Owners of warehouses, exhibition halls and atriums need something that puts out a small fire under a high roof before a person arrives. They want an automatic fire water cannon: it hangs from the water pipe, notices a flame by itself, turns toward it, opens its water valve and sprays until the fire is out. The owner's own technicians look after dozens of them from a lift platform. Drives, electronics and sensors must therefore be reachable without undoing the pipe joint.

It hangs indoors, free of frost, at 6 m or higher, among dust and dripping condensation. A control cabinet already on site supplies power, RS-485 and video through one six-core cable, and switches the valve. The valve goes into a G1½ pipe.

This is a mid-priced product. The maker is a small fire-equipment works with its own machine shop. It can pay for at most four simple moulds without moving cores, and must buy special gear teeth.

| Item | Target or limit |
|---|---|
| Water | 5 L/s at 0.6 MPa |
| Test pressure | 1.6 MPa |
| Protected radius | 20 m |
| Aim | all round without end; 10° above level to 10° past straight down |
| Search speed | 20°/s round, 15°/s up and down |
| Pointing error | at most 2° |
| Hand load at nozzle | 200 N |
| Inlet | DN25 PN16: 115 mm flange, four M12 bolts on 85 mm |
| Supply | 24 V DC, 36 W, valve separate |
| Space, at any aim | 650 mm below the pipe flange, 250 mm from the vertical axis |
| Mass without valve | at most 12 kg |
| Volume | 800 a year |

The designer's answer:

Directions below are as hung, with the flange on top.

**What the water asks for**

1. *Nozzle.* A 14.5 mm bore passes 5 L/s at 0.005 / 0.000165 = 30.3 m/s. That speed takes ½ × 1000 × 30.3² = 0.46 MPa, which leaves about 0.14 MPa for the bends and the barrel.
2. *Reaction.* 5 kg/s × 30.3 m/s = 152 N. I design for 175 N.
3. *Hand load.* 200 N at the nozzle, 218 mm from the tilt axis, gives 44 N m on either drive. It is the largest torque that the gears see.

**Where the jet line lies**

4. The jet crosses both axes, so its reaction loads bearings and not motors. The simpler layout, an elbow with the barrel beside the pan axis, costs 175 N × 0.06 m = 10.5 N m at an offset of only 60 mm. That would use up the whole pan drive.
5. The water therefore has to leave the centre and come back. It passes down a fixed stainless stem, through an S-bend out to one side, and inward along the tilt axis into an elbow. A hose can't follow endless panning.
6. The S-bend is cast in aluminium A356 with a 27 mm bore. Screwed fittings would need more room beside the tilt axis and add joints that can leak. The bend and the elbow are epoxy-coated.

**Two water joints that turn**

7. Both axes use the same swivel: two 35 × 55 × 10 mm stainless bearings beside two O-rings. Test pressure pushes each joint apart with 1.6 × π/4 × 34² = 1.45 kN, which the bearings pass to a circlip.
8. Water that passes the O-rings reaches a chamber with two 2.5 mm weep holes, ahead of the bearings.
9. The bearing centres are only 16 mm apart, to save height. The level jet gives 175 N × 161 mm = 28 N m, or 1.8 kN on each pan bearing. A hand pushing sideways on a nozzle that points straight down gives 200 N × 379 mm = 76 N m, or 4.8 kN. That has to be confirmed against the stainless bearings' static rating.

**Drives that hold without power**

10. Each axis has a 24 V, 12 W gearmotor (200 rpm, 0.45 N m) and a single-start worm. The lead angle is 4.8° and the efficiency under 50 %, so the worm holds the barrel by itself at rest; whether it creeps as the jet shakes it is to be tested. Spur gears would need a brake on each axis.

| Axis | Teeth | Needed, estimated | Available at 40 % efficiency | Speed, light load |
|---|---|---|---|---|
| Pan | 60 | 2.4 N m: seals 2, jet 2 mm off line 0.35 | 0.45 × 60 × 0.4 = 10.8 N m | 20°/s |
| Tilt | 80 | 4.2 N m: the same, plus 1.8 for weight | 0.45 × 80 × 0.4 = 14.4 N m | 15°/s |

11. The 44 N m hand load puts 43.6 / 0.045 = 970 N on the pan teeth. The bronze rims are bought with throated teeth, which touch the worm along lines, and are shrunk on aluminium wheels turned in the shop. I estimate that the shrink fit holds about 60 N m; this is still to be tested.
12. Tilt ends on a 6 mm dowel in a slot of the upright. Switches trip 2° earlier. Pan has no stop, only a cam that gives home once a turn.

**The frame round the tilt axis**

13. A 3 mm aluminium chassis carries the pan drive, and a bent upright carries the far end of the tilt axis and its drive. The worm pushes sideways with up to 0.85 N m / 9 mm = 94 N. A single bent plate is soft in that direction, so three hexagon rods tie the upright to the bearing cap on the other side.

**Finding the flame**

14. An ultraviolet tube in a quartz dome at the lowest point of the hood wakes the cannon. One infrared detector close behind an upright slit finds the bearing during a turn. Two more aim from 51 mm behind 1.5 mm slits, which narrows them to atan(0.75/51) = 0.84° a side.
15. These infrared detectors sit in a housing on the barrel, with a camera on its side, so they look where the jet goes. Two flats on the barrel restore the housing's position after service.

**Keeping drips and dust out**

16. Drips come from the pipe, above the cannon. A fixed cable cup, 126 mm across, covers the turning base pan's raised rim like an umbrella and laps it by about 8 mm. The base pan laps outside the hood's edge. Outer screws that face up have sealing washers or blind holes, and each cheek of the hood has a drain.
17. The barrel needs a slot in the hood. A drum that turns with the elbow fills it, and the slot liner and bearing cap box the drum in with gaps of about 1 mm.

**Wiring**

18. The cable plugs into a socket in an upright wall of the cup. A six-way slip ring takes supply, data and video to the controller board. The board's program isn't in the model yet: it must have the cabinet open the valve, and shut it once the fire is out. Whether the detectors see a flame through the spray needs a trial.
19. The sensor lead makes a slack loop at the tilt axis: 200 mm long, where the tightest aim needs 160 mm.
20. I let the controller run only one motor at a time. That draws 24 V × 1.2 A + 3 W = 32 W; both at their current limit would exceed the supply target.

**Making 800 a year**

- Four two-part moulds in flame-retardant ABS: hood, base pan, cable cup, drum. The cup's side hole is drilled afterwards.
- Sand castings, machined: S-bend and elbow.
- Turned: stem, flange, sleeves, wheels, worms, barrel, nozzle.
- Laser-cut, bent where needed: chassis, upright, liner, bearing cap, switch brackets.
- Extruded: sensor housing and flow straightener.
- Bought: gearmotors, rims, bearings, seals, slip ring, switches, camera, detectors, connectors, eye screws. The solenoid valve is also bought, with the G1½ ports asked for; its 40 mm size keeps the flow near 4 m/s.

**Assembly**

1. Key the pan wheel to the stem; add chassis, bearings, sleeve and S-bend.
2. Fit the pan worm unit, cam, switches, slip ring and board.
3. Build the tilt swivel with elbow and stub shaft, and screw it to the bend. Plug both ends and test the water path from stem to elbow at 1.6 MPa; the flange and barrel joints are tested when they are fitted.
4. Add drum, tie rods, upright with liner, tilt wheel and worm unit. Set both meshes in their slots.
5. Fit the ultraviolet tube, base pan, cup, lock nut and flange, then the hood with its eye screw.
6. Screw in and lock the barrel; add the sensor housing with its eye screw, and the nozzle.

For service, the barrel is first driven to point straight down. The lead plug, nozzle and sensor housing come off, and the hood drops over the barrel. If the tilt drive is dead, the barrel is unlocked and screwed out through the slot instead. Cup and base pan slide up the stem to open the pan drive. A hood or sensor housing that slips could fall on people below, so each has an M5 eye screw for a 1 m elastic lanyard from the lift platform, hooked in before the part is loosened. A lanyard stowed inside the hood could get into the tilt gears.

The hood's eye stands beside the barrel's slot, with a 15 mm washer inside, and lies more than 76° off the ultraviolet tube's axis. The sensor housing's eye is screwed into solid metal. From 1 m above the platform's rail the 0.84 kg hood can fall 2 m. If the lanyard then stretches 0.3 m, it pulls with up to 2 × 0.84 × 9.81 × 2.3 / 0.3 = 126 N. I estimate that this bends the 3 mm ABS to less than 20 N/mm², about half its strength, in a straight pull. A sideways jerk bends it more and must be calculated; a drop test has to confirm both. The drive units have no eye yet and need one too.

**Check against the brief**

| Target | Verdict |
|---|---|
| 5 L/s at 0.6 MPa | To be tested; 0.14 MPa is left for losses, which must first be summed. If they are higher, the nozzle needs a wider bore |
| 1.6 MPa | To be tested on every water path; the valve's rating is to be confirmed by its maker |
| 20 m radius | To be tested, both throw and detection. From 6 m height a fire at 20 m lies 73° off the tube's axis; I estimate a full view to 72°, and at 73° the holder's rim hides at most 1 mm of the 6 mm electrodes |
| Aim | Met: endless; 16° above level to 14° past straight down at the switches, against 10° each |
| Search speed | Likely missed: 20 and 15°/s are light-load values without margin, and load slows the motors. Both axes need a faster gearmotor, chosen at its loaded speed and then tested |
| Pointing 2° | To be tested; 0.84° plus about 0.35° of backlash |
| 200 N hand load | To be tested; pan bearings and shrink fits decide |
| Inlet | Met: 115 mm, four M12 on 85 mm |
| 24 V, 36 W | Met at 32 W, with one axis moving at a time |
| Space | Met: 569 of 650 mm below the flange face, 218 of 250 mm from the axis |
| Mass | Met by estimate, about 10 of 12 kg; to be weighed |
| Service on the pipe | Met for motors, worms, board and sensors; missed for slip ring and pan wheel. Removing the cup, base pan, slip ring or pan wheel means taking off the flange, and I plan pan seal changes for the bench |
| 800 a year | Met on tooling: four simple moulds of four allowed; machine hours are not worked out yet |
| Mid price | Not costed; parts, labour and moulds must be priced before release |
| Dust and condensation | Not shown; laps and gaps need a drip and dust test |

One more trade-off: the S-bend passes the turning drum with only 2 mm to spare, so I have each casting checked there with a gauge.

Can you accept that a worn slip ring or pan wheel is changed with the pipe flange undone? Until you answer, this miss stays open; if you can't, both must be redesigned to open round the stem.

design.py (build123d, millimetres) builds the pieces and their assembly, and ends with product, the parts list, where each made piece names the folder of its shop programs. Its other words: bodies: what moves as one, the first standing still; joins: how the copies of a body hold; joints: a tree, each at 0 in the pose drawn; flexible: thin and springy; stops: copies that meet at the end of a range; couples: gears, screws, belts and cables; followers: pushed along until they touch; cables: drawn only; order: each copy with the way it comes from, and how far; show: about six seconds of the product at work; stands: false if it is held, hung or bolted down; mounted: what a wall, door or bench holds; beside: lies by the product; carries: the load of its use; yearly: how many are made in a year; spec: the ratings, loads, sizes and flows of such a product; drives: what moves each axis; tools: tool points with their payload; tolerances: datums, sizes and fits that matter, by piece. Part 1 of 4:

FILE: design.py
"""Automatic fire water cannon, 5 L/s at 0.6 MPa. It stands on its inlet flange; in service it hangs from it."""

import functools
import math

from build123d import *


INCH = 25.4
PLATE, SHEET = 3.04, 1.52  # stock gauges
UP = (Align.CENTER, Align.CENTER, Align.MIN)
DOWN = (Align.CENTER, Align.CENTER, Align.MAX)
CLEAR = {2: 2.4, 3: 3.4, 4: 4.5, 5: 5.5}  # clearance holes
CLINCH = {3: (4.2, 6.3, 1.5), 4: (5.4, 7.9, 2), 5: (6.4, 8.7, 2)}  # shank, body, height
THREAD_PITCH = {2: 0.4, 3: 0.5, 4: 0.7, 5: 0.8, 12: 1.75}
FINE = 1.5  # pitch of the pipe threads
SEAT_PLAY = 0.01  # of a bearing's outer ring in its H7 seat: it slides in, so that no press goes through the balls


def sin(angle):
    return math.sin(math.radians(angle))


def cos(angle):
    return math.cos(math.radians(angle))


def tan(angle):
    return math.tan(math.radians(angle))


def corners(x, y):
    return [(x, y), (-x, y), (-x, -y), (x, -y)]


def circle_of(diameter, count, start=0):
    return [(diameter / 2 * cos(start + 360 * k / count), diameter / 2 * sin(start + 360 * k / count)) for k in range(count)]


# Axes: pan is the z axis, tilt crosses it along x, and the jet crosses both.
TILT_Z = 351
TILT_RANGE = (-18, 106)  # from stop to stop, 2 degrees short of the hood; the pan is endless
BORE = INCH

# Covers
BASE_Z, SEAM_Z, LEDGE_Z, CROWN_Z = 137, 173, 203, 462
SKIRT_X, SKIRT_Y, SKIRT_R, LEDGE_R, BASE_R = 133, 103, 30, 4, 12
WALL, SIDE_DRAFT, FACE_DRAFT, BASE_DRAFT, SMALL_DRAFT = 3, 1, 2, 1.5, 1
CHEEKS = (99, SKIRT_Y, CROWN_Z, 78, 21)  # half width, half depth, top, arch radius, edge radius
STEPS = [(116, 66, 437, 46, 10), (SKIRT_X, 38, 395, 24, 10)]
STEP_BLEND, LEDGE_BLEND = 3, 2.5
GROOVE_W, GROOVE_DEPTH, GROOVE_Z, GROOVE_R, CHEEK_R = 60, 6, 281, 21, 5.5
SLOT_W, SLOT_Z, SLOT_R, SLOT_END, SLOT_FLARE = 44, 290, 13, (48, 446), 0.6
LIP_DEPTH, LIP_W = 11.5, 2.5
TONGUE_W, TONGUE_H, TONGUE_PLAY, SEAM_LIP = 1.4, 3, 0.3, 1.2  # the base pan laps over the hood's tongue, and hanging sheds water like a tile
HOOD_SCREWS = corners(105, 88)
BASE_SCREWS = corners(88, 86)
WELL_D, BASE_WELL_D, WELL_WALL = 8.6, 9.8, 2
SEAL_WASHER = (9, 4.3, 0.8)  # under each screw that looks up in service
BASE_HOLE, DRIP_RIM = 108, (2.4, 11)  # the rim stands inside the cable cup, which in service overhangs it like an umbrella
UV_X, UV_RECESS_D, UV_FLOOR_Z = -56, 38, 457
DRAINS, DRAIN_D = [(70, 21), (-70, 21)], 4  # where each cheek is lowest in service
HOOD_EYE_AT, EYE, EYE_WASHER, EYE_NUT = (56, 0), (10, 4, 10), (15, 5.3, 1.2), (8, 5, 5)  # for a lanyard in service; the eye's inside, wire and shank
HOOD_KEY_AT, HOOD_KEY, HOOD_KEY_PLAY = (-115, 77), (2.1, 10), 1.2  # a rib that passes the chassis only with the slot in front

# Inlet: DN25 PN16 flange, EN 1092-1, tapped for its M12 bolts
FLANGE_D, FLANGE_T, FLANGE_PCD, FLANGE_BOLT, FLANGE_TURN = 115, 18, 85, 12, 13
STEM_D, STEM_Z, STEM_THREAD = 40, 5, 30
NUT_AF, NUT_T, NUT_TURN = 2.125 * INCH, 13, 38
FLAT_AF, FLAT_Z, FLAT_L = 34, 46, 36
RELIEF_W, SEAL_GAP, CORD = 2.65, 2, 2.5
FLANGE_SEAL = 30

# Swivel, the same on both axes: two 6907 bearings on the dry side of two O-rings
SWIVEL_BEARING = (35, 55, 10)
SPACER_L, SLEEVE_D, SLEEVE_L, PILOT_D, PILOT_L = 6, 76, 40, 44, 3
STACK = 2 * SWIVEL_BEARING[2] + SPACER_L
SEAL_D, SEAL_GROOVE_W, SEAL_GROOVES = 34, 3.15, (32.5, 37.5)
SEAL_BORE = SEAL_D + 0.3  # the jet's moment cocks the seal land by 0.1 at most
WEEP_D, WEEP_Z = 2.5, STACK + 2.15  # whatever passes the O-rings leaves here, ahead of the bearings
SWIVEL_CLIP = (33, 1.5, 1.6)  # DIN 471 35: groove diameter, ring, groove width
SWIVEL_SCREWS, CAP_HOLE = corners(20.5, 26.5), 50
JOURNAL_L = 42.5

# Worm drives. A drive's frame has the wheel on z, its worm at +y and its plate at +z.
MODULE, PRESSURE_ANGLE, PAN_TEETH, TILT_TEETH, WHEEL_T = 1.5, 20, 60, 80, 12
WORM_D, WORM_L, WORM_SHANK, BACKLASH = 18, 32, 14, 0.1
LEAD = math.pi * MODULE  # one start, at 4.8 degrees: it locks itself
PAN_RIM_BORE, TILT_RIM_BORE, RIM_FIT, RIM_SHOULDER = 80, 108, 0.1, (2, 1.5)  # each bronze rim is shrunk on its wheel, against a shoulder so high and thick
RIM_SEAT_BAND = (0, 0.03)  # the seats are turned to plus, about u7 and t7 in the rims' H7 bores: the fit alone carries the torque
RIM_TIP, THROAT_R = 2, WORM_D / 2 - MODULE  # the rim's tips stand so far over the pitch circle, and its throat wraps the worm
WORM_TIP, WORM_ROOT = WORM_D + 2 * MODULE, WORM_D - 2.5 * MODULE
WORM_ROOT_W = (LEAD / 2 + BACKLASH) - (WORM_D - WORM_ROOT) * tan(PRESSURE_ANGLE)
WORM_BEARING, WORM_SEAT, WORM_END = (10, 22, 6), 35, 41
WORM_SCREW_X, WORM_BORE_L = 29.5, 18
MOUNT = 14  # from the worm's axis to the plate
BRACKET_GAP, BRACKET_END, BRACKET_SPINE, BRACKET_BACK, BRACKET_R = 33, 45, 13, 28, 6
BRACKET_BORE, BRACKET_RELIEF, BOSS_HOLE = WORM_BEARING[1] + SEAT_PLAY, (18, 0.6), 12.5
WORM_SHIM, WORM_FLOAT = (21.9, 16, 0.5), 0.05  # DIN 988 16 x 22 under the end plate, chosen at assembly to leave the worm this end float
BRACKET_TAIL = WORM_END + WORM_SHIM[2]
BRACKET_DEPTH = BRACKET_TAIL + WORM_END + WORM_FLOAT  # the end plate can't preload the bearings
BRACKET_SCREWS = [(24, 20.5), (-24, 20.5)]
END_SCREWS, END_HOLE = [(10.2, 10.2), (10.2, -10.2), (-17.5, 0)], 18
MOTOR_PLATE_SCREWS = [(23.5, 7), (23.5, -7)]
MOTOR_D, MOTOR_OFFSET, MOTOR_BOSS, MOTOR_SHAFT, MOTOR_L = 37, 7, (12, 6), (6, 22), 70  # 37 mm gearmotor
MOTOR_HOLES = [(x, y + MOTOR_OFFSET) for x, y in circle_of(31, 6)]
MOTOR_SCREWS = MOTOR_HOLES[:4]
MOTOR_FACE, MOTOR_SINK = BRACKET_END + PLATE, 6.9
PAN_WORM_Z, TILT_WORM_X, TILT_WORM_TURN = 160, -60, 210
PAN_SEAT, PAN_KEY, PAN_KEY_Z = 36, (6, 4, 20, 2.5), 165  # DIN 6885-3: width, height, length, depth in the shaft
TILT_SEAT, TILT_KEY, TILT_KEY_Z = 19, (6, 6, 18, 3.5), 26.4  # DIN 6885-1
KEY_ROOM = 0.3
ACCESS_D, RING_SCREWS = 9, circle_of(56, 4)
WHEEL_WINDOWS, WHEEL_WINDOW_D, CAM_SCREWS = circle_of(76, 6, 30), 24, circle_of(94, 3)
STOP_PIN, STOP_R, STOP_TURN, STOP_SLOT = (6, 24), 48, 60, 6.6  # a dowel in the tilt wheel runs in a slot of the upright
STOP_AT, STOP_HOLE = (STOP_R * cos(STOP_TURN), STOP_R * sin(STOP_TURN)), STOP_PIN[0] - 0.02

# Limit switches and cams. A lobe presses the lever 1 past its operating point; slots in bracket and tilt cam set where it trips
CAM_T, CAM_BASE, CAM_LOBE, CAM_RAMP = 6, 5, 0.8, 9  # base and lobe lie so far under the pitch circle
SWITCH, SWITCH_HOLES, SWITCH_X, SWITCH_GAP = (19.8, 10.2, 6.4), [(4.75, -7.3), (-4.75, -7.3)], 11.5, 1.5
PAN_LOBE, TILT_LOBE, TILT_LEAD = 4, 6, 3.5  # degrees: the lobes' widths, and from a stop to its lobe; the switches trip at -16 and 104
CAM_SET, SHELF_SET = 5, 2  # travel in the slots
SHELF_Z, SHELF_W, SHELF_EDGE, SHELF_WEB, SHELF_L = -WHEEL_T / 2 - 1, 46, 2, 18, 35
SHELF_SCREWS, LEVER_PIVOT = [(14, -28), (-14, -28)], (8, 0, 0)

# Chassis and upright
CHASSIS_Z = PAN_WORM_Z + MOUNT
DECK_Z = CHASSIS_Z + PLATE
CHASSIS = (252, 192, 24)
UPRIGHT_X = TILT_WORM_X + MOUNT
UPRIGHT_HALF, FOOT_HALF, FOOT_L, BEND_R = 88, 78, 30, 3.5
UPRIGHT_TOP = [(UPRIGHT_HALF, -50), (72, 0), (72, 76), (46, 95), (-22, 95), (-28, 99), (-71, 74), (-UPRIGHT_HALF, -20)]
TIE_RODS, ROD_AF, ROD_TAP, ROD_EAR = [(62, 70), (53, -93), (-70, -76)], 0.375 * INCH, (12, 15), 24  # they tie the upright to the bearing cap, round the shield
FOOT_X, FOOT_SCREWS = 19, (-55, 0, 55)
HARNESS_AT, HARNESS_HOLE, GROMMET_AT, CABLE_HOLE = (54, -24), 22, (86, -60), 10  # each lead's plug passes its grommet
TIE_HOLE, TIE_H, BUNDLE_TIES, LOOP_TIE = 4.8, 4.6, [(-68, 30), (-76, -45)], (80, -79)  # push-mount cable ties

# S-bend and outlet elbow
PIPE_D, PIPE_BORE, BEND_FLANGE, PILOT_DEPTH = 36, 27, 12, PILOT_L + SEAL_GAP
BEND_Z = DECK_Z + SLEEVE_L
ELBOW_RIGHT, ELBOW_LEFT, ELBOW_FRONT, ELBOW_D, ELBOW_BRANCH_D, ELBOW_R, ELBOW_BORE = 33, 30, 38, 44, 42, 17, 25
COLLAR_D, COLLAR_L, COLLAR_AF = 42, 6.5, 38
SWIVEL_X = ELBOW_RIGHT + COLLAR_L
BEND_X, BEND_H = SWIVEL_X + SLEEVE_L, TILT_Z - BEND_Z
ROD_L = SWIVEL_X - UPRIGHT_X - 2 * PLATE
BEND_RADII, BEND_TURN = (22, 55, 20), 80
PORT_D, PORT_L, PORT_GROOVE, PORT_SEAT, PORT_TAP, PORT_DEPTH = 33, 12, 30.6, 34.6, 14.3, 16.6  # M33 x 1.5 with an O-ring at its neck
SPIGOT_L, SPIGOT_SEAL = PORT_DEPTH - SEAL_GAP, 26  # a second O-ring under the stainless spigot's end keeps its thread dry
STUB_BEARING, STUB_DEPTH, STUB_COLLAR, STUB_PIN, STUB_PIN_Z = (20, 32, 7), 14, (23.5, 10), (6, 40), -7
STUB_CLIP = (18, 1.2, 1.3)  # DIN 471 19
STUB_CLIP_Z = -TILT_WORM_X + WHEEL_T / 2 - ELBOW_LEFT
HOUSING_D, HOUSING_FLANGE, HOUSING_L, HOUSING_SCREWS = 40, (60, 5), 11, circle_of(52, 3, 90)
HOUSING_SHOULDER = (29.5, 9.5)  # the bearing floats 0.5 short of it, since the swivel locates the axis
HOUSING_FLOAT = 1  # it finds the swivel's axis before its screws are tightened

# Slot shield
SHIELD_R, SHIELD_L, SHIELD_T, SHIELD_CORNER = 84, 67.5, 2, 4
SHIELD_WINDOW, SHIELD_WINDOW_Z = (-27, 41), 8
SHIELD_SCREWS, SHIELD_CABLE, SHIELD_CABLE_D, SHIELD_TIE = circle_of(33, 3, 0), (-20, -40), 14, (0, -45)

# Slot liner and bearing cap box the shield's drum in, so that the slot is shut off from drives and board. They lie in the upright's frame
LINER_GAP, LINER_INSET, CAP_INSET, LINER_BORE, LINER_H = 1.2, LIP_DEPTH - 1.5, 5.5, 68, 70  # to the drum; under the cheeks' surface
LINER_FRONT, LINER_CHIN, LINER_BACK, LINER_TOP, CAP_FOOT = -88.5, -65, 52, 90.5, -82
LINER_POSTS = [(-63, -52), (-62, 48), (33, 78)]

# Slip ring and the fixed cup over it
RING_D, RING_HUB, RING_L, RING_DISC, RING_CASE, RING_SINK = 104, 70, 16, 2, 11.5, 4.5
RING_Z = PAN_WORM_Z - WHEEL_T / 2 - CAM_T - RING_L
RING_PIN, RING_LEAD, RING_PLUG = (56, 0), (45, -20), (-41, 0)  # the pin that takes its case round, and where its leads leave
RING_PIN_L, RING_FORK = 35, (14, 12, 4)
CUP_D, CUP_T, CUP_H, CUP_R, CUP_HOLE, POST_L, POST_STUD, POST_TAP = 126, 2.2, 14, 10, 41, 10, 6, 7
CUP_Z, CUP_POSTS = RING_Z - POST_L - CUP_T, circle_of(60, 4, 45)
POD, POD_Y, POD_R, POD_EDGE, POD_BLEND = (36, 32, 31), 44, 5, 4, 1  # behind the stem: it holds the socket in an upright wall, with room for its leads to bend
SOCKET_DROP, SOCKET_THREAD, SOCKET_HOLE, SOCKET_FLANGE, SOCKET_L, SOCKET_BACK = 15, 19, 19.5, (23, 2), 14, 9
SEAL_T, SEAL_SQUEEZED = 1, 0.8  # flat rubber seals, free and fitted
FELT_D, FELT_BORE, FELT_T = 124, RING_D - 2, 2  # it shuts the base pan's hole round the slip ring's case against dust

# Barrel, nozzle and optics: distances along the jet from the tilt axis, heights from the jet
BARREL_D, NECK_D = 31, 24
BARREL_NUT, NUT_NOTCH = (42, 9), (6, 2.5)  # it locks the barrel with the tang's flats upright, and takes a pronged tube spanner
TANG_D, TANG_AF, TANG_L, TANG_PLAY = 28, 24, 10, 0.06  # two flats that take a spanner and clock the sensor housing
BARREL_BORES = [(25, 104), (21, 122), (18, None)]  # diameter, where it ends
NOZZLE_S, NOZZLE_L, NOZZLE_D, NOZZLE_TIP, NOZZLE_STEP, JET_D = 189, 29, 26, 21, 21, 14.5
NOZZLE_AF, NOZZLE_FLAT = 24, 15.5  # spanner flats
NOSE_D, NOSE_PITCH, NOSE_END, NOSE_GROOVE, NOSE_SEAT = 22, 1, 200.5, (20.4, 2), 22.8
STRAIGHTENER, VANE_T, VANES = (25.06, 22.6, 50), 1, 3  # outside, inside, length
SENSOR_S, SENSOR_L, SENSOR_W, SENSOR_BOTTOM, SENSOR_CORNER, SENSOR_EDGE = 132, 73, 32, -69, 6, 4
FACET_H, FACET_ANGLE = 10, 30  # under the upright slit
POCKET_WALL, POCKET_TOP, POCKET_BOTTOM, POCKET_FLOOR, POCKET_R, LAND_R = 6, -18, -60.5, 4, 3.3, 4.5
SLIT_W, LEVEL_SLIT, UPRIGHT_SLIT, LAMP_Y = 1.5, (-25, 10), (-46.5, 19), -32  # a slit's middle and length
LID, LID_R = (3, SENSOR_L - SENSOR_EDGE, -10, -63), 5
LID_SCREWS = [(9, -14), (54, -14), (54, -57), (9, -57)]
SENSOR_EYE, EYE_TAP = (0, SENSOR_BOTTOM, LID_SCREWS[2][0]), (10.5, 12)  # in the solid land behind a lid screw
SENSOR_SOCKET, SENSOR_THREAD, CLOCK_SCREW = (0, -23.5), (10, 1), TANG_L / 2  # an M8 socket for the lead
GASKET_T, GASKET_GAP = 1.5, 1  # free and squeezed
CAMERA_Y, CAMERA_S, HOLDER_D, HOLDER_L, HOLDER_FLAT = -31, 136, 25, 60, 11
CAMERA_OFF = HOLDER_FLAT + SEAL_SQUEEZED  # from the housing's side
CAMERA_D, CAMERA_L, CAMERA_HOOD, CAMERA_HOOD_D = 19, 32, 8, 23.6
HOLDER_SCREWS, HOLDER_CABLE, HOLDER_BORE, CAMERA_WAY = (6, 24), 15, 8, 7  # the camera's plug, 5.7 across corners, passes both holes
HOLDER_GASKET = (28, 12, 2)  # length, width, corner: it seals round all three holes between holder and housing
FILTER = (21, 6, 1)
UV_THREAD, UV_FLANGE, UV_L, UV_BORE, UV_SEAT = 20, (37, 3), 9, 14, (18, 1.5)
UV_DOME = (17.8, 0.5, 1)  # diameter, skirt, wall
UV_TUBE = (9, 8.5)  # diameter, tip. It stands up into the dome, where its electrodes, 2 to 8 under the tip, look over holder and crown to 76 degrees from the axis
UV_BODY, CLIP_W, CLIP_T, CLIP_AT = (14, -23, -11), 9, 1.2, (15, 89)  # the sensor is clipped to the upright, so no lead goes to the hood

# Boards
BOARD_T = 1.6
BOARD, BOARD_AT, BOARD_SCREWS, STANDOFF_L = (110, 48), (20, -68), corners(51, 20), 10
BOARD_Z = CHASSIS_Z + STANDOFF_L
# Supply, motors and sensor head each have a plug of another series, which no other header takes.
PLUG_KINDS = {"Supply plug": (6, (12.7, 8.8, 17.6)), "Six way plug": (6, (17.2, 5.75, 9.8)), "Head plug": (6, (13.9, 4.5, 8)),
              "Three way plug": (3, (9.7, 5.75, 9.8)), "Two way plug": (2, (7.2, 5.75, 9.8))}  # ways; length, width and height, mated
PLUGS = {"J1": ("Supply plug", 36, 18), "J2": ("Six way plug", 10, 18), "J3": ("Six way plug", -12, 18), "J4": ("Head plug", -34, 18), "J5": ("Three way plug", -38, -18),
         "J6": ("Two way plug", -26, -18), "J7": ("Two way plug", -16, -18), "J8": ("Two way plug", 28, -18), "J9": ("Two way plug", 38, -18)}
IR_BOARD, IR_BOARD_AT, IR_SCREWS, IR_POST = (54, 31), (34.5, -35.5), [(12, -4.5), (12, 11.5), (-23, 11.5)], 5
IR_PLUGS = {"J1": (6, -8, -2.5), "J2": (3, 2, 12.3)}
IR_PLUG_H, LAMP_PADS = 7, [(22, -7), (24.54, -7)]
# The search detector stands close behind the upright slit and finds a flame anywhere in a fan of 90 degrees in one turn of the pan.
# The two that aim stand 51 behind the slits' mouths, which narrows them to 0.85 degrees a side at half signal; a mask shuts out the other slit and the walls.
DETECTORS = {"SEARCH": (24, 13), "PAN": (-19.5, 5.5), "TILT": (-19.5, IR_BOARD_AT[1] - LEVEL_SLIT[0])}
DETECTOR_H = SENSOR_W / 2 - POCKET_FLOOR - IR_POST - BOARD_T
MASK_X, MASK, MASK_T, MASK_FOOT, MASK_SLIT = 7.5, (32, 19), 0.61, (7, 8.5), (2.4, 5.6)

# Solenoid valve, G1 1/2 (ISO 228), bought whole; it stands beside the cannon
VALVE_AT, VALVE_L, VALVE_AF, VALVE_HEX, VALVE_PORT = (284, 48), 135, 64, 25, 47.8
BONNET, BONNET_Z, COIL_D, COIL_Z, COIL_H = 85, 68, 68, 101, 58
BONNET_SCREW, COIL_CAP, COIL_NUT = (10, 6, 5), (65, 3), (14, 8, 6)  # head, height, key; diameter, height; across flats, height, dome
COIL_OUTLET, COIL_BUSH = (22, 14, 38), (16, 4)  # diameter, length, height on the coil; diameter, length


def pitch_radius(teeth):
    return MODULE * teeth / 2


def centres(teeth):
    return pitch_radius(teeth) + WORM_D / 2


def switch_radius(teeth):
    return pitch_radius(teeth) + SWITCH_GAP


def journal(z):
    """The bearing seats and seal land of a swivel, from the face of its first bearing."""
    seat = SWIVEL_BEARING[0]
    return [(seat, z + STACK + 2.5), (SEAL_D, z + STACK + 3), (SEAL_D, z + JOURNAL_L - 1.5), (SEAL_D - 0.8, z + JOURNAL_L)]


def ring(outside, inside, length, edge=0.3):
    return ([(outside - 2 * edge, 0), (outside, edge), (outside, length - edge), (outside - 2 * edge, length)],
            [(inside + 2 * edge, 0), (inside, edge), (inside, length - edge), (inside + 2 * edge, length)])


def wheel_blank(rim, bore, hub):
    seat, half, top = rim + RIM_FIT, WHEEL_T / 2, hub[-1][1]
    shoulder, web = rim + 2 * RIM_SHOULDER[0], half + RIM_SHOULDER[1]
    return ([(seat - 1, -half), (seat, 1 - half), (seat, half), (shoulder, half), (shoulder, web), (hub[0][0], web), *hub],
            [(bore + 1.2, -half), (bore, 0.6 - half), (bore, top - 0.3), (bore + 0.6, top)])


def drill_point(d, angle=118):
    return d / 2 / tan(angle / 2)


# Turned sections: the outside and the inside as (diameter, z); grooves as (root diameter, z, width).
FLANGE = ([(FLANGE_D - 2, 0), (FLANGE_D, 1), (FLANGE_D, FLANGE_T - 1), (FLANGE_D - 2, FLANGE_T)],
          [(BORE + 1, 0), (BORE, 0.5), (BORE, STEM_Z - SEAL_GAP), (FLANGE_SEAL + 2 * CORD, STEM_Z - SEAL_GAP), (FLANGE_SEAL + 2 * CORD, STEM_Z),
           (STEM_D, STEM_Z), (STEM_D, FLANGE_T - 0.5), (STEM_D + 1, FLANGE_T)])
FLANGE_RELIEF = (STEM_D + 0.6, STEM_Z, RELIEF_W)
NUT_BORE = [(STEM_D + 1, 0), (STEM_D, 0.5), (STEM_D, NUT_T - 0.5), (STEM_D + 1, NUT_T)]
NUT_BLANK = [(NUT_AF - 1, 0), (NUT_AF + 10, 5.5 * tan(15)), (NUT_AF + 10, NUT_T - 5.5 * tan(15)), (NUT_AF - 1, NUT_T)]
WHEEL_Z = PAN_WORM_Z - WHEEL_T / 2
STEM = ([(STEM_D - 2.4, STEM_Z), (STEM_D, STEM_Z + 1.2), (STEM_D, WHEEL_Z - 0.3), (STEM_D - 0.6, WHEEL_Z), (PAN_SEAT - 0.05, WHEEL_Z), (PAN_SEAT - 0.05, DECK_Z - 1),
         (SWIVEL_BEARING[0], DECK_Z - 0.5), *journal(DECK_Z)], [(BORE, STEM_Z), (BORE, DECK_Z + JOURNAL_L)])
STEM_GROOVE = (SWIVEL_CLIP[0], DECK_Z + STACK, SWIVEL_CLIP[2])
SLEEVE = ([(SLEEVE_D - 1, 0), (SLEEVE_D, 0.5), (SLEEVE_D, SLEEVE_L - 0.5), (SLEEVE_D - 1, SLEEVE_L), (PILOT_D - 0.06, SLEEVE_L),
           (PILOT_D - 0.06, SLEEVE_L + PILOT_L - 0.4), (PILOT_D - 0.86, SLEEVE_L + PILOT_L)],
          [(SWIVEL_BEARING[1] + 1, 0), (SWIVEL_BEARING[1], 0.5), (SWIVEL_BEARING[1], STACK), (CAP_HOLE, STACK), (CAP_HOLE, STACK + 3.5),
           (SEAL_BORE + 0.9, STACK + 3.5), (SEAL_BORE, STACK + 4.7), (SEAL_BORE, SLEEVE_L + PILOT_L)])
SLEEVE_GROOVES = [(SEAL_D + 4.1, z, SEAL_GROOVE_W) for z in SEAL_GROOVES]
OUTER_SPACER = ring(SWIVEL_BEARING[1] - 0.2, CAP_HOLE, SPACER_L)
INNER_SPACER = ring(41, SWIVEL_BEARING[0] + 0.2, SPACER_L)
SPIGOT = ([(PORT_D - 2.4, -COLLAR_L - SPIGOT_L), (PORT_D - 2.4, -COLLAR_L - PORT_L), (PORT_D, 1.2 - COLLAR_L - PORT_L), (PORT_D, -COLLAR_L), (COLLAR_D - 0.6, -COLLAR_L),
           (COLLAR_D, 0.3 - COLLAR_L), (COLLAR_D, -0.3), (COLLAR_D - 0.6, 0), (SWIVEL_BEARING[0], 0), *journal(0)], [(BORE, -COLLAR_L - SPIGOT_L), (BORE, JOURNAL_L)])
SPIGOT_GROOVES = [(PORT_GROOVE, -COLLAR_L - SEAL_GROOVE_W, SEAL_GROOVE_W), (SWIVEL_CLIP[0], STACK, SWIVEL_CLIP[2])]
PAN_WHEEL = wheel_blank(PAN_RIM_BORE, PAN_SEAT, [(47, MOUNT + PLATE - 1.5), (46, MOUNT + PLATE - 1), (42, MOUNT + PLATE - 1), (42, MOUNT + PLATE)])
TILT_HUB = -TILT_WORM_X - ELBOW_LEFT - STUB_COLLAR[1] - STUB_BEARING[2]
TILT_WHEEL = wheel_blank(TILT_RIM_BORE, TILT_SEAT, [(34, TILT_HUB - 4), (33, TILT_HUB - 3.5), (27, TILT_HUB - 3.5), (27, TILT_HUB)])
WORM_HALF = [(WORM_TIP, WORM_L / 2 - 2), (WORM_SHANK, WORM_L / 2), (WORM_SHANK, WORM_SEAT - 0.5), (WORM_SHANK - 1, WORM_SEAT), (WORM_BEARING[0], WORM_SEAT),
             (WORM_BEARING[0], WORM_END - 0.5), (WORM_BEARING[0] - 1, WORM_END)]
WORM = [(d, -z) for d, z in reversed(WORM_HALF)] + WORM_HALF
STUB_STEP = STUB_COLLAR[1] + STUB_BEARING[2] - 0.2
STUB = [(STUB_BEARING[0] - 1, 0.5 - STUB_DEPTH), (STUB_BEARING[0] - 0.03, 1 - STUB_DEPTH), (STUB_BEARING[0] - 0.03, 0), (STUB_COLLAR[0] - 0.6, 0), (STUB_COLLAR[0], 0.3),
        (STUB_COLLAR[0], STUB_COLLAR[1] - 0.3), (STUB_COLLAR[0] - 0.6, STUB_COLLAR[1]), (STUB_BEARING[0], STUB_COLLAR[1]), (STUB_BEARING[0], STUB_STEP - 0.5),
        (TILT_SEAT - 0.03, STUB_STEP), (TILT_SEAT - 0.03, STUB_CLIP_Z + 3), (TILT_SEAT - 1, STUB_CLIP_Z + 3.5)]
STUB_GROOVE = (STUB_CLIP[0], STUB_CLIP_Z, STUB_CLIP[2])
STUB_HOUSING = ([(HOUSING_FLANGE[0] - 1, 0), (HOUSING_FLANGE[0], 0.5), (HOUSING_FLANGE[0], HOUSING_FLANGE[1] - 0.3), (HOUSING_FLANGE[0] - 0.6, HOUSING_FLANGE[1]),
                 (HOUSING_D - HOUSING_FLOAT, HOUSING_FLANGE[1]), (HOUSING_D - HOUSING_FLOAT, HOUSING_L - 0.5), (HOUSING_D - HOUSING_FLOAT - 1, HOUSING_L)],
                [(STUB_BEARING[1] + 1.6, 0), (STUB_BEARING[1] + SEAT_PLAY, 0.8), (STUB_BEARING[1] + SEAT_PLAY, HOUSING_SHOULDER[1]), HOUSING_SHOULDER, (HOUSING_SHOULDER[0], HOUSING_L)])
BARREL_S, BARREL_THREAD, TANG_END = ELBOW_FRONT - PORT_L, ELBOW_FRONT + BARREL_NUT[1], SENSOR_S + TANG_L
BARREL = ([(PORT_D - 2.4, BARREL_S), (PORT_D, BARREL_S + 1.2), (PORT_D, BARREL_THREAD), (BARREL_D, BARREL_THREAD + 1), (BARREL_D, SENSOR_S - 0.3), (BARREL_D - 0.6, SENSOR_S),
           (TANG_D, SENSOR_S), (TANG_D, TANG_END - 0.8), (TANG_D - 1.6, TANG_END),
           (NECK_D - 0.08, TANG_END), (NECK_D - 0.08, NOZZLE_S - 1.1), (NOSE_SEAT - 0.1, NOZZLE_S - 0.5), (NOSE_SEAT - 0.1, NOZZLE_S + 1), (NOSE_D, NOZZLE_S + 1),
           (NOSE_D, NOSE_END - 0.7), (NOSE_D - 1.4, NOSE_END)],
          [(BARREL_BORES[0][0] + 1, BARREL_S), (BARREL_BORES[0][0], BARREL_S + 0.5),
           *[p for (d, s), (less, _) in zip(BARREL_BORES, BARREL_BORES[1:]) for p in ((d, s), (less, s + drill_point(d - less)))], (BARREL_BORES[-1][0], NOSE_END)])
BARREL_GROOVES = [(PORT_GROOVE, ELBOW_FRONT - 3.5, 4), (NOSE_GROOVE[0], NOZZLE_S + 0.5, NOSE_GROOVE[1])]  # the first leaves its O-ring room for half a turn
BARREL_RING = ring(BARREL_NUT[0], PORT_D, BARREL_NUT[1])
NOZZLE_FLOOR = NOSE_END - NOZZLE_S + 2.5
NOZZLE = ([(NOZZLE_D - 0.4, 0), (NOZZLE_D, 0.2), (NOZZLE_D, NOZZLE_STEP - 1), (NOZZLE_D - 2, NOZZLE_STEP), (NOZZLE_TIP, NOZZLE_STEP), (NOZZLE_TIP, NOZZLE_L - 0.5), (NOZZLE_TIP - 1, NOZZLE_L)],
          [(NOSE_SEAT + 0.4, 0), (NOSE_SEAT, 0.5), (NOSE_SEAT, 3), (NOSE_D, 3.4), (NOSE_D, NOZZLE_FLOOR), (BARREL_BORES[-1][0], NOZZLE_FLOOR), (JET_D, NOZZLE_L - 4), (JET_D, NOZZLE_L)])
NOZZLE_RELIEF = (NOSE_D + 0.4, NOZZLE_FLOOR - 2, 2)
HOLDER = ([(HOLDER_D - 2, 0), (HOLDER_D, 1), (HOLDER_D, HOLDER_L - 0.3), (HOLDER_D - 0.6, HOLDER_L)],
          [(0, HOLDER_CABLE - 4 - drill_point(HOLDER_BORE)), (HOLDER_BORE, HOLDER_CABLE - 4), (HOLDER_BORE, HOLDER_L - CAMERA_L), (CAMERA_D, HOLDER_L - CAMERA_L),
           (CAMERA_D, HOLDER_L - 0.4), (CAMERA_D + 0.8, HOLDER_L)])
UV_HOLDER = ([(UV_THREAD - 2.4, -UV_L), (UV_THREAD, 1.2 - UV_L), (UV_THREAD, 0), (UV_FLANGE[0], 0), (UV_FLANGE[0], UV_FLANGE[1] - 0.5), (UV_FLANGE[0] - 1, UV_FLANGE[1])],
             [(UV_BORE + 2, -UV_L), (UV_BORE, 1 - UV_L), (UV_BORE, UV_FLANGE[1] - UV_SEAT[1]), (UV_SEAT[0], UV_FLANGE[1] - UV_SEAT[1]), (UV_SEAT[0], UV_FLANGE[1] - 0.5), (UV_SEAT[0] + 1, UV_FLANGE[1])])
UV_RELIEF = (UV_THREAD - 2.4, -RELIEF_W, RELIEF_W)


def turned(outside, inside=()):
    """Half of a turned piece's section."""
    points = [(d / 2, z) for d, z in [*outside, *reversed(inside)]]
    if not inside:
        points.append((0, outside[-1][1]))
    if not inside or not inside[0][0]:
        points.append((0, outside[0][1]))
    with BuildSketch(Plane.XZ) as section:
        Polygon(*points, align=None)
    return section.sketch


def groove(root, z, width, outward=True):
    rim = root + (8 if outward else -8)
    return turned([(max(root, rim), z), (max(root, rim), z + width)], [(min(root, rim), z), (min(root, rim), z + width)])


def blind_hole(d, thread, depth):
    """A tapped blind hole that runs from z = 0 down."""
    core = d - THREAD_PITCH[d]
    with BuildPart() as hole:
        revolve(turned([(0.01, -depth - drill_point(core)), (core, -depth), (core, -thread), (d, -thread), (d, 0)]), Axis.Z)
    return hole.part


def bent_flange(start, end, thick, high):
    """A flange bent up, to a radius of one thickness, from the edge of a sheet that lies to the left of start and end."""
    edge = Vector(end) - Vector(start)
    with BuildPart() as flange:
        with BuildSketch(Plane(start, x_dir=edge.cross(Vector(0, 0, 1)), z_dir=-edge)):
            with Locations((0, 2 * thick)):
                Circle(2 * thick)
                Circle(thick, mode=Mode.SUBTRACT)
            Rectangle(2 * thick, 2 * thick, align=(Align.MIN, Align.MIN), mode=Mode.INTERSECT)
            with Locations((thick, 2 * thick)):
                Rectangle(thick, high - 2 * thick, align=(Align.MIN, Align.MIN))
        extrude(amount=-edge.length)
    return flange.part


# Inlet

def make_flange():
    with BuildPart() as flange:
        revolve(turned(*FLANGE), Axis.Z)
        revolve(groove(*FLANGE_RELIEF, outward=False), Axis.Z, mode=Mode.SUBTRACT)
        with PolarLocations(FLANGE_PCD / 2, 4):
            Hole(FLANGE_BOLT / 2)
    return flange.part


def make_lock_nut():
    with BuildPart() as nut:
        with BuildSketch():
            RegularPolygon(NUT_AF / 2, 6, major_radius=False)
        extrude(amount=NUT_T)
        revolve(turned(NUT_BLANK, NUT_BORE), Axis.Z, mode=Mode.INTERSECT)
    return nut.part


def make_stem():
    width, _, length, depth = PAN_KEY
    with BuildPart() as stem:
        revolve(turned(*STEM), Axis.Z)
        revolve(groove(*STEM_GROOVE), Axis.Z, mode=Mode.SUBTRACT)
        with Locations((0, 0, FLAT_Z)), GridLocations(0, FLAT_AF + 10, 1, 2):
            Box(STEM_D, 10, FLAT_L, align=UP, mode=Mode.SUBTRACT)
        with BuildSketch(Plane.XZ.offset(PAN_SEAT / 2 - depth)):
            with Locations((0, PAN_KEY_Z)):
                SlotOverall(length, width, rotation=90)
        extrude(amount=depth + 1, mode=Mode.SUBTRACT)
    return stem.part


SOCKET_WALL = Plane((0, POD_Y + POD[1] / 2 - SOCKET_DROP * tan(SMALL_DRAFT), -SOCKET_DROP), x_dir=(1, 0, 0), z_dir=(0, cos(SMALL_DRAFT), -sin(SMALL_DRAFT)))


def cup_body(inset, top=CUP_H):
    """The cable cup and its pod as a solid: their skin, or with an inset the room inside."""
    radius = CUP_D / 2 - inset - (CUP_H - inset) * tan(SMALL_DRAFT)
    width, length = [size - 2 * (inset + (POD[2] - inset) * tan(SMALL_DRAFT)) for size in POD[:2]]
    with BuildPart() as body:
        with Locations((0, 0, inset)):
            Cone(radius, radius + (top - inset) * tan(SMALL_DRAFT), top - inset, align=UP)
        fillet(body.edges().sort_by(Axis.Z)[0], CUP_R - inset)
        with BuildSketch(Plane.XY.offset(inset - POD[2])):
            with Locations((0, POD_Y)):
                RectangleRounded(width, length, POD_R - inset)
        extrude(amount=POD[2] - inset + CUP_R, taper=-SMALL_DRAFT)
        if not inset:
            fillet(body.edges(Select.NEW), POD_BLEND)
        fillet(body.faces().sort_by(Axis.Z)[0].edges(), POD_EDGE - inset)
    return body.part


def cup_moulding():
    with BuildPart() as cup:
        add(cup_body(0))
        add(cup_body(CUP_T, CUP_H + 1), mode=Mode.SUBTRACT)
        Hole(CUP_HOLE / 2)
        with Locations(*CUP_POSTS):
            Hole(CLEAR[4] / 2)
    return cup.part


def make_cable_cup():
    with BuildPart() as cup:
        add(cup_moulding())
        with Locations(SOCKET_WALL):
            Hole(SOCKET_HOLE / 2, CUP_T + 1)
    return cup.part


def make_felt_ring():
    with BuildPart() as felt:
        Cylinder(FELT_D / 2, FELT_T, align=UP)
        Hole(FELT_BORE / 2)
    return felt.part


# Swivels and water path

def make_sleeve():
    with BuildPart() as sleeve:
        revolve(turned(*SLEEVE), Axis.Z)
        for seal in SLEEVE_GROOVES:
            revolve(groove(*seal, outward=False), Axis.Z, mode=Mode.SUBTRACT)
        with Locations(*SWIVEL_SCREWS):
            Hole(CLEAR[5] / 2)
        with Locations(Plane((0, 0, WEEP_Z), z_dir=(0, 1, 0))):
            Hole(WEEP_D / 2)
    return sleeve.part


def make_outer_spacer():
    with BuildPart() as spacer:
        revolve(turned(*OUTER_SPACER), Axis.Z)
    return spacer.part


def make_inner_spacer():
    with BuildPart() as spacer:
        revolve(turned(*INNER_SPACER), Axis.Z)
    return spacer.part


def make_bearing_cap():
    """It holds the tilt bearings in, is the right wall of the box round the shield, and has an ear for each tie rod."""
    with BuildPart() as cap:
        with BuildSketch() as outline:
            add(cheek_outline(CAP_INSET))
            with Locations((LINER_BACK + SHEET, LINER_CHIN - SHEET)):
                Rectangle(2 * SKIRT_Y, 2 * SKIRT_Y, align=(Align.MAX, Align.MIN), mode=Mode.INTERSECT)
            Circle(SHIELD_R + 1)
            with Locations((0, CAP_FOOT)):
                Rectangle(SKIRT_Y, SKIRT_Y, align=(Align.CENTER, Align.MAX), mode=Mode.SUBTRACT)
            fillet(outline.vertices().sort_by(Axis.X)[0], 3)
            for x, y in TIE_RODS:
                SlotCenterPoint((x / 2, y / 2), (x, y), ROD_EAR)
            Circle(CAP_HOLE / 2, mode=Mode.SUBTRACT)
        extrude(amount=PLATE)
        with Locations(*SWIVEL_SCREWS, *TIE_RODS):
            Hole(CLEAR[5] / 2)
    return cap.part


def make_tie_rod():
    with BuildPart() as rod:
        with BuildSketch():
            RegularPolygon(ROD_AF / 2, 6, major_radius=False)
        extrude(amount=ROD_L)
        with Locations(Rot(180, 0, 0), (0, 0, ROD_L)):
            add(blind_hole(5, *ROD_TAP), mode=Mode.SUBTRACT)
    return rod.part


def make_spigot():
    with BuildPart() as spigot:
        revolve(turned(*SPIGOT), Axis.Z)
        for cut in SPIGOT_GROOVES:
            revolve(groove(*cut), Axis.Z, mode=Mode.SUBTRACT)
        with GridLocations(0, COLLAR_AF + 10, 1, 2):
            Box(COLLAR_D, 10, COLLAR_L, align=DOWN, mode=Mode.SUBTRACT)
    return spigot.part


BEND_OUTLET = Plane((BEND_X, 0, BEND_H), x_dir=(0, 1, 0), z_dir=(1, 0, 0))


def bend_pipe(diameter, past=0):
    """The S-bend's water way: from the pan swivel out under the shield, up inside the right cheek, and in along the tilt axis."""
    first, second, third = BEND_RADII
    riser = BEND_X + PILOT_DEPTH + third
    start = Vector(first * (1 - cos(BEND_TURN)), 0, PILOT_DEPTH + first * sin(BEND_TURN))
    slope = Vector(sin(BEND_TURN), 0, cos(BEND_TURN))
    knee = start + slope * ((riser - second * (1 - cos(BEND_TURN)) - start.X) / slope.X)
    upright = Vector(riser, 0, knee.Z + second * sin(BEND_TURN))
    with BuildPart() as pipe:
        with BuildLine() as way:
            Line((0, 0, -past), (0, 0, PILOT_DEPTH))
            TangentArc((0, 0, PILOT_DEPTH), start, tangent=(0, 0, 1))
            Line(start, knee)
            TangentArc(knee, upright, tangent=slope)
            Line(upright, (riser, 0, BEND_H - third))
            TangentArc((riser, 0, BEND_H - third), (riser - third, 0, BEND_H), tangent=(0, 0, 1))
            Line((riser - third, 0, BEND_H), (BEND_X - past, 0, BEND_H))
        with BuildSketch(Plane.XY.offset(-past)):
            Circle(diameter / 2)
        sweep(path=way.wire())
    return pipe.part


def bend_flange(stock=0):
    """A flange of the S-bend; its back, and its face as cast, lean away from the parting."""
    lean, half = SLEEVE_D / 2 * tan(1.5), SLEEVE_D / 2
    face = [(-half, -stock), (0, -stock - lean), (half, -stock)] if stock else [(-half, 0), (half, 0)]
    with BuildPart() as flange:
        with BuildSketch(Plane.YZ):
            Polygon(*face, (half, BEND_FLANGE), (0, BEND_FLANGE + lean), (-half, BEND_FLANGE), align=None)
        extrude(amount=half + 1, both=True)
        Cylinder(half, 4 * BEND_FLANGE, mode=Mode.INTERSECT)
        with Locations((0, 0, BEND_FLANGE - 1)):
            Cone(PIPE_D / 2 + 7, PIPE_D / 2 - 4, 9, align=UP)
    return flange.part


def make_s_bend():
    with BuildPart() as bend:
        add(bend_pipe(PIPE_D))
        with Locations(Plane.XY, Plane(BEND_OUTLET.origin, x_dir=(0, 0, -1), z_dir=(1, 0, 0))):
            add(bend_flange())
        add(bend_pipe(PIPE_BORE, 1), mode=Mode.SUBTRACT)
        with Locations(Plane.XY, BEND_OUTLET):
            Cylinder(PILOT_D / 2, PILOT_DEPTH, align=UP, mode=Mode.SUBTRACT)
            Cone(PILOT_D / 2 + 0.5, PILOT_D / 2, 0.5, align=UP, mode=Mode.SUBTRACT)
            with Locations(*SWIVEL_SCREWS):
                Cylinder(2.5, BEND_FLANGE + 2, align=UP, mode=Mode.SUBTRACT)
    return bend.part


ELBOW_PORTS = [Plane((ELBOW_RIGHT, 0, 0), z_dir=(1, 0, 0)), Plane((0, -ELBOW_FRONT, 0), z_dir=(0, -1, 0))]
ELBOW_BACK = Plane((-ELBOW_LEFT, 0, 0), x_dir=(0, -1, 0), z_dir=(-1, 0, 0))
STUB_BORE_FLOOR = STUB_DEPTH + 0.5
SHIELD_TAP = (7.5, 9)


def elbow_way(past=1):
    with BuildPart() as way:
        with BuildLine() as path:
            FilletPolyline((ELBOW_RIGHT + past, 0), (0, 0), (0, -ELBOW_FRONT - past), radius=ELBOW_R)
        with BuildSketch(Plane.YZ.offset(ELBOW_RIGHT + past)):
            Circle(ELBOW_BORE / 2)
        sweep(path=path.wire())
    return way.part


def elbow_body(stock=0):
    with BuildPart() as body:
        with BuildSketch(Plane.YZ.offset(-ELBOW_LEFT - stock)):
            Circle(ELBOW_D / 2)
        extrude(amount=ELBOW_LEFT + ELBOW_RIGHT + 2 * stock)
        with BuildSketch(Plane.XZ):
            Circle(ELBOW_BRANCH_D / 2)
        extrude(amount=ELBOW_FRONT + stock)
        fillet(body.edges(Select.NEW), 3)
    return body.part


def make_elbow():
    with BuildPart() as elbow:
        add(elbow_body())
        add(elbow_way(), mode=Mode.SUBTRACT)
        with Locations(*ELBOW_PORTS):
            Cylinder((PORT_D - FINE) / 2, PORT_DEPTH, align=DOWN, mode=Mode.SUBTRACT)
            Cylinder(PORT_D / 2, PORT_TAP, align=DOWN, mode=Mode.SUBTRACT)
            Cylinder(PORT_SEAT / 2, SEAL_GROOVE_W, align=DOWN, mode=Mode.SUBTRACT)
            Cone(PORT_SEAT / 2, PORT_SEAT / 2 + 0.4, 0.4, align=DOWN, mode=Mode.SUBTRACT)
        with Locations(ELBOW_BACK):
            Cylinder(STUB_BEARING[0] / 2, STUB_DEPTH, align=DOWN, mode=Mode.SUBTRACT)
            Cylinder(STUB_BEARING[0] / 2 - 0.25, STUB_BORE_FLOOR, align=DOWN, mode=Mode.SUBTRACT)
            Cone(STUB_BEARING[0] / 2, STUB_BEARING[0] / 2 + 0.5, 0.5, align=DOWN, mode=Mode.SUBTRACT)
            with Locations(*SHIELD_SCREWS):
                add(blind_hole(3, *SHIELD_TAP), mode=Mode.SUBTRACT)
        with Locations((-ELBOW_LEFT - STUB_PIN_Z, 0, 0)):
            Hole(STUB_PIN[0] / 2)
    return elbow.part


def make_barrel():
    with BuildPart() as barrel:
        revolve(turned(*BARREL), Axis.Z)
        for cut in BARREL_GROOVES:
            revolve(groove(*cut), Axis.Z, mode=Mode.SUBTRACT)
        with Locations((0, 0, SENSOR_S)), GridLocations(TANG_AF + 10, 0, 2, 1):
            Box(10, TANG_D, TANG_L, align=UP, mode=Mode.SUBTRACT)
    return barrel.part


def make_barrel_nut():
    with BuildPart() as nut:
        revolve(turned(*BARREL_RING), Axis.Z)
        with Locations((0, 0, BARREL_NUT[1])), PolarLocations(0, 2, angular_range=180):
            Box(BARREL_NUT[0] + 2, *NUT_NOTCH, align=DOWN, mode=Mode.SUBTRACT)
    return nut.part


def straightener_cells():
    with BuildSketch() as cells:
        Circle(STRAIGHTENER[1] / 2)
        with PolarLocations(0, VANES):
            Rectangle(STRAIGHTENER[1], VANE_T, align=(Align.MIN, Align.CENTER), mode=Mode.SUBTRACT)
    return cells.sketch


def make_straightener():
    outside, _, length = STRAIGHTENER
    with BuildPart() as straightener:
        revolve(turned(ring(outside, 0, length)[0]), Axis.Z)
        extrude(straightener_cells(), length, mode=Mode.SUBTRACT)
    return straightener.part


def make_nozzle():
    with BuildPart() as nozzle:
        revolve(turned(*NOZZLE), Axis.Z)
        revolve(groove(*NOZZLE_RELIEF, outward=False), Axis.Z, mode=Mode.SUBTRACT)
        with Locations((0, 0, NOZZLE_FLAT)), GridLocations(NOZZLE_AF + 10, 0, 2, 1):
            Box(10, NOZZLE_D, NOZZLE_L, align=UP, mode=Mode.SUBTRACT)
    return nozzle.part


# Drives

def keyway_reach(seat, key):
    return seat / 2 - key[3] + key[1] + KEY_ROOM


def wheel(blank, seat, key, holes):
    """The body of a worm wheel, which carries the toothed rim."""
    with BuildPart() as body:
        revolve(turned(*blank), Axis.Z)
        Box(keyway_reach(seat, key), key[0], 4 * WHEEL_T, align=(Align.MIN, Align.CENTER, Align.CENTER), mode=Mode.SUBTRACT)
        for places, d in holes:
            with Locations(*places):
                Hole(d / 2)
    return body.part


ACCESS_HOLES = [(y, x) for x, y in SWIVEL_SCREWS]  # the driver's way to the swivel screws


def make_pan_wheel():
    return wheel(PAN_WHEEL, PAN_SEAT, PAN_KEY, [(ACCESS_HOLES, ACCESS_D), (RING_SCREWS, 4)])


def make_tilt_wheel():
    return wheel(TILT_WHEEL, TILT_SEAT, TILT_KEY, [(WHEEL_WINDOWS, WHEEL_WINDOW_D), (CAM_SCREWS, 4), ([STOP_AT], STOP_HOLE)])


def make_worm():
    root, rim = WORM_ROOT / 2, WORM_TIP / 2 + 0.3
    mouth = WORM_ROOT_W / 2 + (rim - root) * tan(PRESSURE_ANGLE)
    with BuildPart() as turn:
        with BuildLine() as helix:
            Helix(LEAD, LEAD, WORM_D / 2)
        with BuildSketch(Plane.XZ):
            Polygon((root, -WORM_ROOT_W / 2), (rim, -mouth), (rim, mouth), (root, WORM_ROOT_W / 2), align=None)
        sweep(path=helix.line, is_frenet=True)
    with BuildPart() as worm:
        revolve(turned(WORM), Axis.Z)
        for k in range(-4, 4):
            with Locations((0, 0, k * LEAD)):
                add(turn.part, mode=Mode.SUBTRACT)
        bore, floor = MOTOR_SHAFT[0], WORM_END - WORM_BORE_L
        revolve(turned([(0.01, floor - 0.6 - drill_point(bore - 0.2)), (bore - 0.2, floor - 0.6), (bore - 0.2, floor), (bore, floor), (bore, WORM_END - 0.3), (bore + 0.6, WORM_END)]),
                Axis.Z, mode=Mode.SUBTRACT)
        with Locations(Plane((0, 0, WORM_SCREW_X), z_dir=(0, 1, 0))):
            Cylinder(2, WORM_SHANK, align=UP, mode=Mode.SUBTRACT)
    return worm.part


BRACKET_FAR = Plane((-BRACKET_TAIL, 0, 0), x_dir=(0, -1, 0), z_dir=(-1, 0, 0))
BRACKET_NEAR = Plane((BRACKET_END, 0, 0), x_dir=(0, 1, 0), z_dir=(1, 0, 0))
BRACKET_TAPS = {3: (8, 9.5), 4: (8.5, 11), 5: (11.5, 14)}  # thread, drill

def bracket_outline():
    with BuildSketch() as outline:
        Polygon((-BRACKET_TAIL, -MOUNT), (-BRACKET_GAP, -MOUNT), (-BRACKET_GAP, BRACKET_SPINE), (BRACKET_GAP, BRACKET_SPINE), (BRACKET_GAP, -MOUNT),
                (BRACKET_END, -MOUNT), (BRACKET_END, BRACKET_BACK), (-BRACKET_TAIL, BRACKET_BACK), align=None)
        fillet([v for v in outline.vertices() if abs(v.Y - BRACKET_SPINE) < 0.1], BRACKET_R)
    return outline.sketch


def make_worm_bracket():
    with BuildPart() as bracket:
        extrude(bracket_outline(), MOUNT, both=True)
        with Locations(BRACKET_FAR):
            Cylinder(BRACKET_BORE / 2, BRACKET_DEPTH, align=DOWN, mode=Mode.SUBTRACT)
            Cone(BRACKET_BORE / 2, BRACKET_BORE / 2 + 0.3, 0.3, align=DOWN, mode=Mode.SUBTRACT)
            Cylinder(BRACKET_RELIEF[0] / 2, BRACKET_DEPTH + BRACKET_RELIEF[1], align=DOWN, mode=Mode.SUBTRACT)
            Hole(BOSS_HOLE / 2)
            with Locations(*END_SCREWS[:2]):
                Hole(1.5, BRACKET_TAIL - BRACKET_GAP + 1)
            with Locations(END_SCREWS[2]):
                add(blind_hole(3, *BRACKET_TAPS[3]), mode=Mode.SUBTRACT)
        with Locations(BRACKET_NEAR), Locations(*MOTOR_PLATE_SCREWS):
            add(blind_hole(4, *BRACKET_TAPS[4]), mode=Mode.SUBTRACT)
        with Locations((0, 0, MOUNT)), Locations(*BRACKET_SCREWS):
            add(blind_hole(5, *BRACKET_TAPS[5]), mode=Mode.SUBTRACT)
    return bracket.part


def make_end_plate():
    with BuildPart() as plate:
        with BuildSketch():
            with Locations((MOUNT, 0)):
                RectangleRounded(36, 2 * MOUNT - 0.4, 2, align=(Align.MAX, Align.CENTER))
            Circle(END_HOLE / 2, mode=Mode.SUBTRACT)
            with Locations(*END_SCREWS):
                Circle(CLEAR[3] / 2, mode=Mode.SUBTRACT)
        extrude(amount=PLATE)
    return plate.part


def motor_plate_outline():
    with BuildSketch() as outline:
        with Locations((0, MOTOR_OFFSET)):
            Circle(MOTOR_D / 2 + 2)
        with Locations((BRACKET_BACK / 2 + 0.5, 0)):
            RectangleRounded(BRACKET_BACK + 1, 2 * MOUNT - 1, 3)
        Circle(BOSS_HOLE / 2, mode=Mode.SUBTRACT)
        with Locations(*MOTOR_PLATE_SCREWS):
            Circle(CLEAR[4] / 2, mode=Mode.SUBTRACT)
    return outline.sketch


def make_motor_plate():
    with BuildPart() as plate:
        extrude(motor_plate_outline(), PLATE)
        with Locations(*MOTOR_SCREWS), Locations(Rot(180, 0, 0)):
            CounterSinkHole(CLEAR[3] / 2, MOTOR_SINK / 2, counter_sink_angle=90)
    return plate.part


def cam(teeth, lobes, hole, screws, travel=0):
    """A cam ring with a lobe over each (from, to) angle."""
    base, top = pitch_radius(teeth) - CAM_BASE, pitch_radius(teeth) - CAM_LOBE
    with BuildSketch() as outline:
        Circle(base)
        for a, b in lobes:
            with BuildLine():
                foot, start, middle, end, heel = [(r * cos(t), r * sin(t)) for r, t in ((base, a - CAM_RAMP), (top, a), (top, (a + b) / 2), (top, b), (base, b + CAM_RAMP))]
                Polyline(end, heel, (0, 0), foot, start)
                ThreePointArc(start, middle, end)
            make_face()
        Circle(hole / 2, mode=Mode.SUBTRACT)
        with PolarLocations(screws[0][0], len(screws)):
            if travel:
                SlotCenterToCenter(travel, CLEAR[4], rotation=90, mode=Mode.SUBTRACT)
            else:
                Circle(CLEAR[4] / 2, mode=Mode.SUBTRACT)
    return outline.sketch


def make_pan_cam():
    """Once a turn its lobe passes the nearer switch, which slows the pan, and trips the farther one, which sets the encoder's count."""
    with BuildPart() as pan_cam:
        extrude(cam(PAN_TEETH, [(180 - PAN_LOBE / 2, 180 + PAN_LOBE / 2)], CUP_HOLE, RING_SCREWS), CAM_T)
    return pan_cam.part


def make_tilt_cam():
    low, high = TILT_RANGE[0] - TILT_LEAD, TILT_RANGE[1] + TILT_LEAD
    with BuildPart() as tilt_cam:
        extrude(cam(TILT_TEETH, [(high, high + TILT_LOBE), (low - TILT_LOBE, low)], 76, CAM_SCREWS, CAM_SET), CAM_T)
    return tilt_cam.part


SHELF_HOLES = [(side * SWITCH_X + x, y) for side in (1, -1) for x, y in SWITCH_HOLES]


def shelf_slots():
    with BuildSketch() as slots:
        with Locations(*SHELF_SCREWS):
            SlotCenterToCenter(SHELF_SET, CLEAR[3], rotation=90)
    return slots.sketch


def make_switch_bracket():
    with BuildPart() as bracket:
        with BuildSketch(Plane.YZ) as section:
            Polygon((-SHELF_EDGE, SHELF_Z), (-SHELF_EDGE, SHELF_Z + SHEET), (-SHELF_WEB, SHELF_Z + SHEET), (-SHELF_WEB, MOUNT), (-SHELF_L, MOUNT), (-SHELF_L, MOUNT - SHEET),
                    (-SHELF_WEB - SHEET, MOUNT - SHEET), (-SHELF_WEB - SHEET, SHELF_Z), align=None)
            for corner, radius in (((-SHELF_WEB, SHELF_Z + SHEET), SHEET), ((-SHELF_WEB - SHEET, MOUNT - SHEET), SHEET), ((-SHELF_WEB, MOUNT), 2 * SHEET), ((-SHELF_WEB - SHEET, SHELF_Z), 2 * SHEET)):
                fillet(section.vertices().sort_by_distance(corner)[0], radius)
        extrude(amount=SHELF_W / 2, both=True)
        with Locations(*SHELF_HOLES):
            Hole(CLEAR[2] / 2)
        extrude(shelf_slots(), MOUNT, mode=Mode.SUBTRACT)
    return bracket.part


def drive_openings(teeth):
    """What a plate needs for one drive: slots that set the mesh, the motor's window, holes for the switch bracket's nuts."""
    with BuildSketch() as openings:
        with Locations((0, centres(teeth))):
            with Locations(*BRACKET_SCREWS):
                SlotOverall(CLEAR[5] + 2, CLEAR[5], rotation=90)
            with Locations((MOTOR_FACE + MOTOR_L / 2 - 1, 2)):
                RectangleRounded(MOTOR_L + 8, MOTOR_D + 10, 3)
        with Locations((0, -switch_radius(teeth))), Locations(*SHELF_SCREWS):
            Circle(CLINCH[3][0] / 2)
    return openings.sketch


FOOT_NUTS = [(UPRIGHT_X - FOOT_X, y) for y in FOOT_SCREWS]
STANDOFFS = [(BOARD_AT[0] + x, BOARD_AT[1] + y) for x, y in BOARD_SCREWS]


def make_chassis():
    with BuildPart() as chassis:
        with BuildSketch():
            RectangleRounded(*CHASSIS)
            Circle(CAP_HOLE / 2, mode=Mode.SUBTRACT)
            add(drive_openings(PAN_TEETH), mode=Mode.SUBTRACT)
            for places, d in ((SWIVEL_SCREWS, CLEAR[5]), (FOOT_NUTS, CLINCH[5][0]), ([*HOOD_SCREWS, *BASE_SCREWS, RING_PIN], CLINCH[4][0]), (STANDOFFS, CLINCH[3][0]),
                              ([GROMMET_AT], CABLE_HOLE), ([HARNESS_AT], HARNESS_HOLE)):
                with Locations(*places):
                    Circle(d / 2, mode=Mode.SUBTRACT)
            with Locations(HOOD_KEY_AT):
                RectangleRounded(*[size + 2 * HOOD_KEY_PLAY for size in HOOD_KEY], 1.5, mode=Mode.SUBTRACT)
        extrude(amount=PLATE)
    return chassis.part


UPRIGHT_FOOT = DECK_Z - TILT_Z
UPRIGHT_WINDOW = (40, -130, 44)


def stop_slot():
    """The stop pin meets its ends at the ends of the tilt."""
    play = math.degrees((STOP_SLOT - STOP_PIN[0]) / 2 / STOP_R)
    with BuildSketch() as slot:
        with BuildLine(mode=Mode.PRIVATE) as travel:
            CenterArc((0, 0), STOP_R, TILT_WORM_TURN - 90 + STOP_TURN - TILT_RANGE[1] + play, TILT_RANGE[1] - TILT_RANGE[0] - 2 * play)
        SlotArc(travel.edge(), STOP_SLOT)
    return slot.sketch


def upright_outline(bottom):
    with BuildSketch() as outline:
        Polygon((-UPRIGHT_HALF, bottom + 20), (-FOOT_HALF, bottom), (FOOT_HALF, bottom), (UPRIGHT_HALF, bottom + 20), *UPRIGHT_TOP, align=None)
        fillet(outline.vertices().sort_by(Axis.Y)[2:], 6)
        Circle(HOUSING_D / 2, mode=Mode.SUBTRACT)
        with Locations(*HOUSING_SCREWS):
            Circle((4 + HOUSING_FLOAT) / 2, mode=Mode.SUBTRACT)
        with Locations(*BUNDLE_TIES, LOOP_TIE):
            Circle(TIE_HOLE / 2, mode=Mode.SUBTRACT)
        with Locations(*LINER_POSTS):
            Circle(CLEAR[3] / 2, mode=Mode.SUBTRACT)
        with Locations(*TIE_RODS):
            Circle(CLEAR[5] / 2, mode=Mode.SUBTRACT)
        with Locations(CLIP_AT):
            Circle(CLINCH[3][0] / 2, mode=Mode.SUBTRACT)
        add(stop_slot(), mode=Mode.SUBTRACT)
        add(drive_openings(TILT_TEETH), rotation=TILT_WORM_TURN, mode=Mode.SUBTRACT)
        with Locations(UPRIGHT_WINDOW[:2]):
            Circle(UPRIGHT_WINDOW[2] / 2, mode=Mode.SUBTRACT)
    return outline.sketch
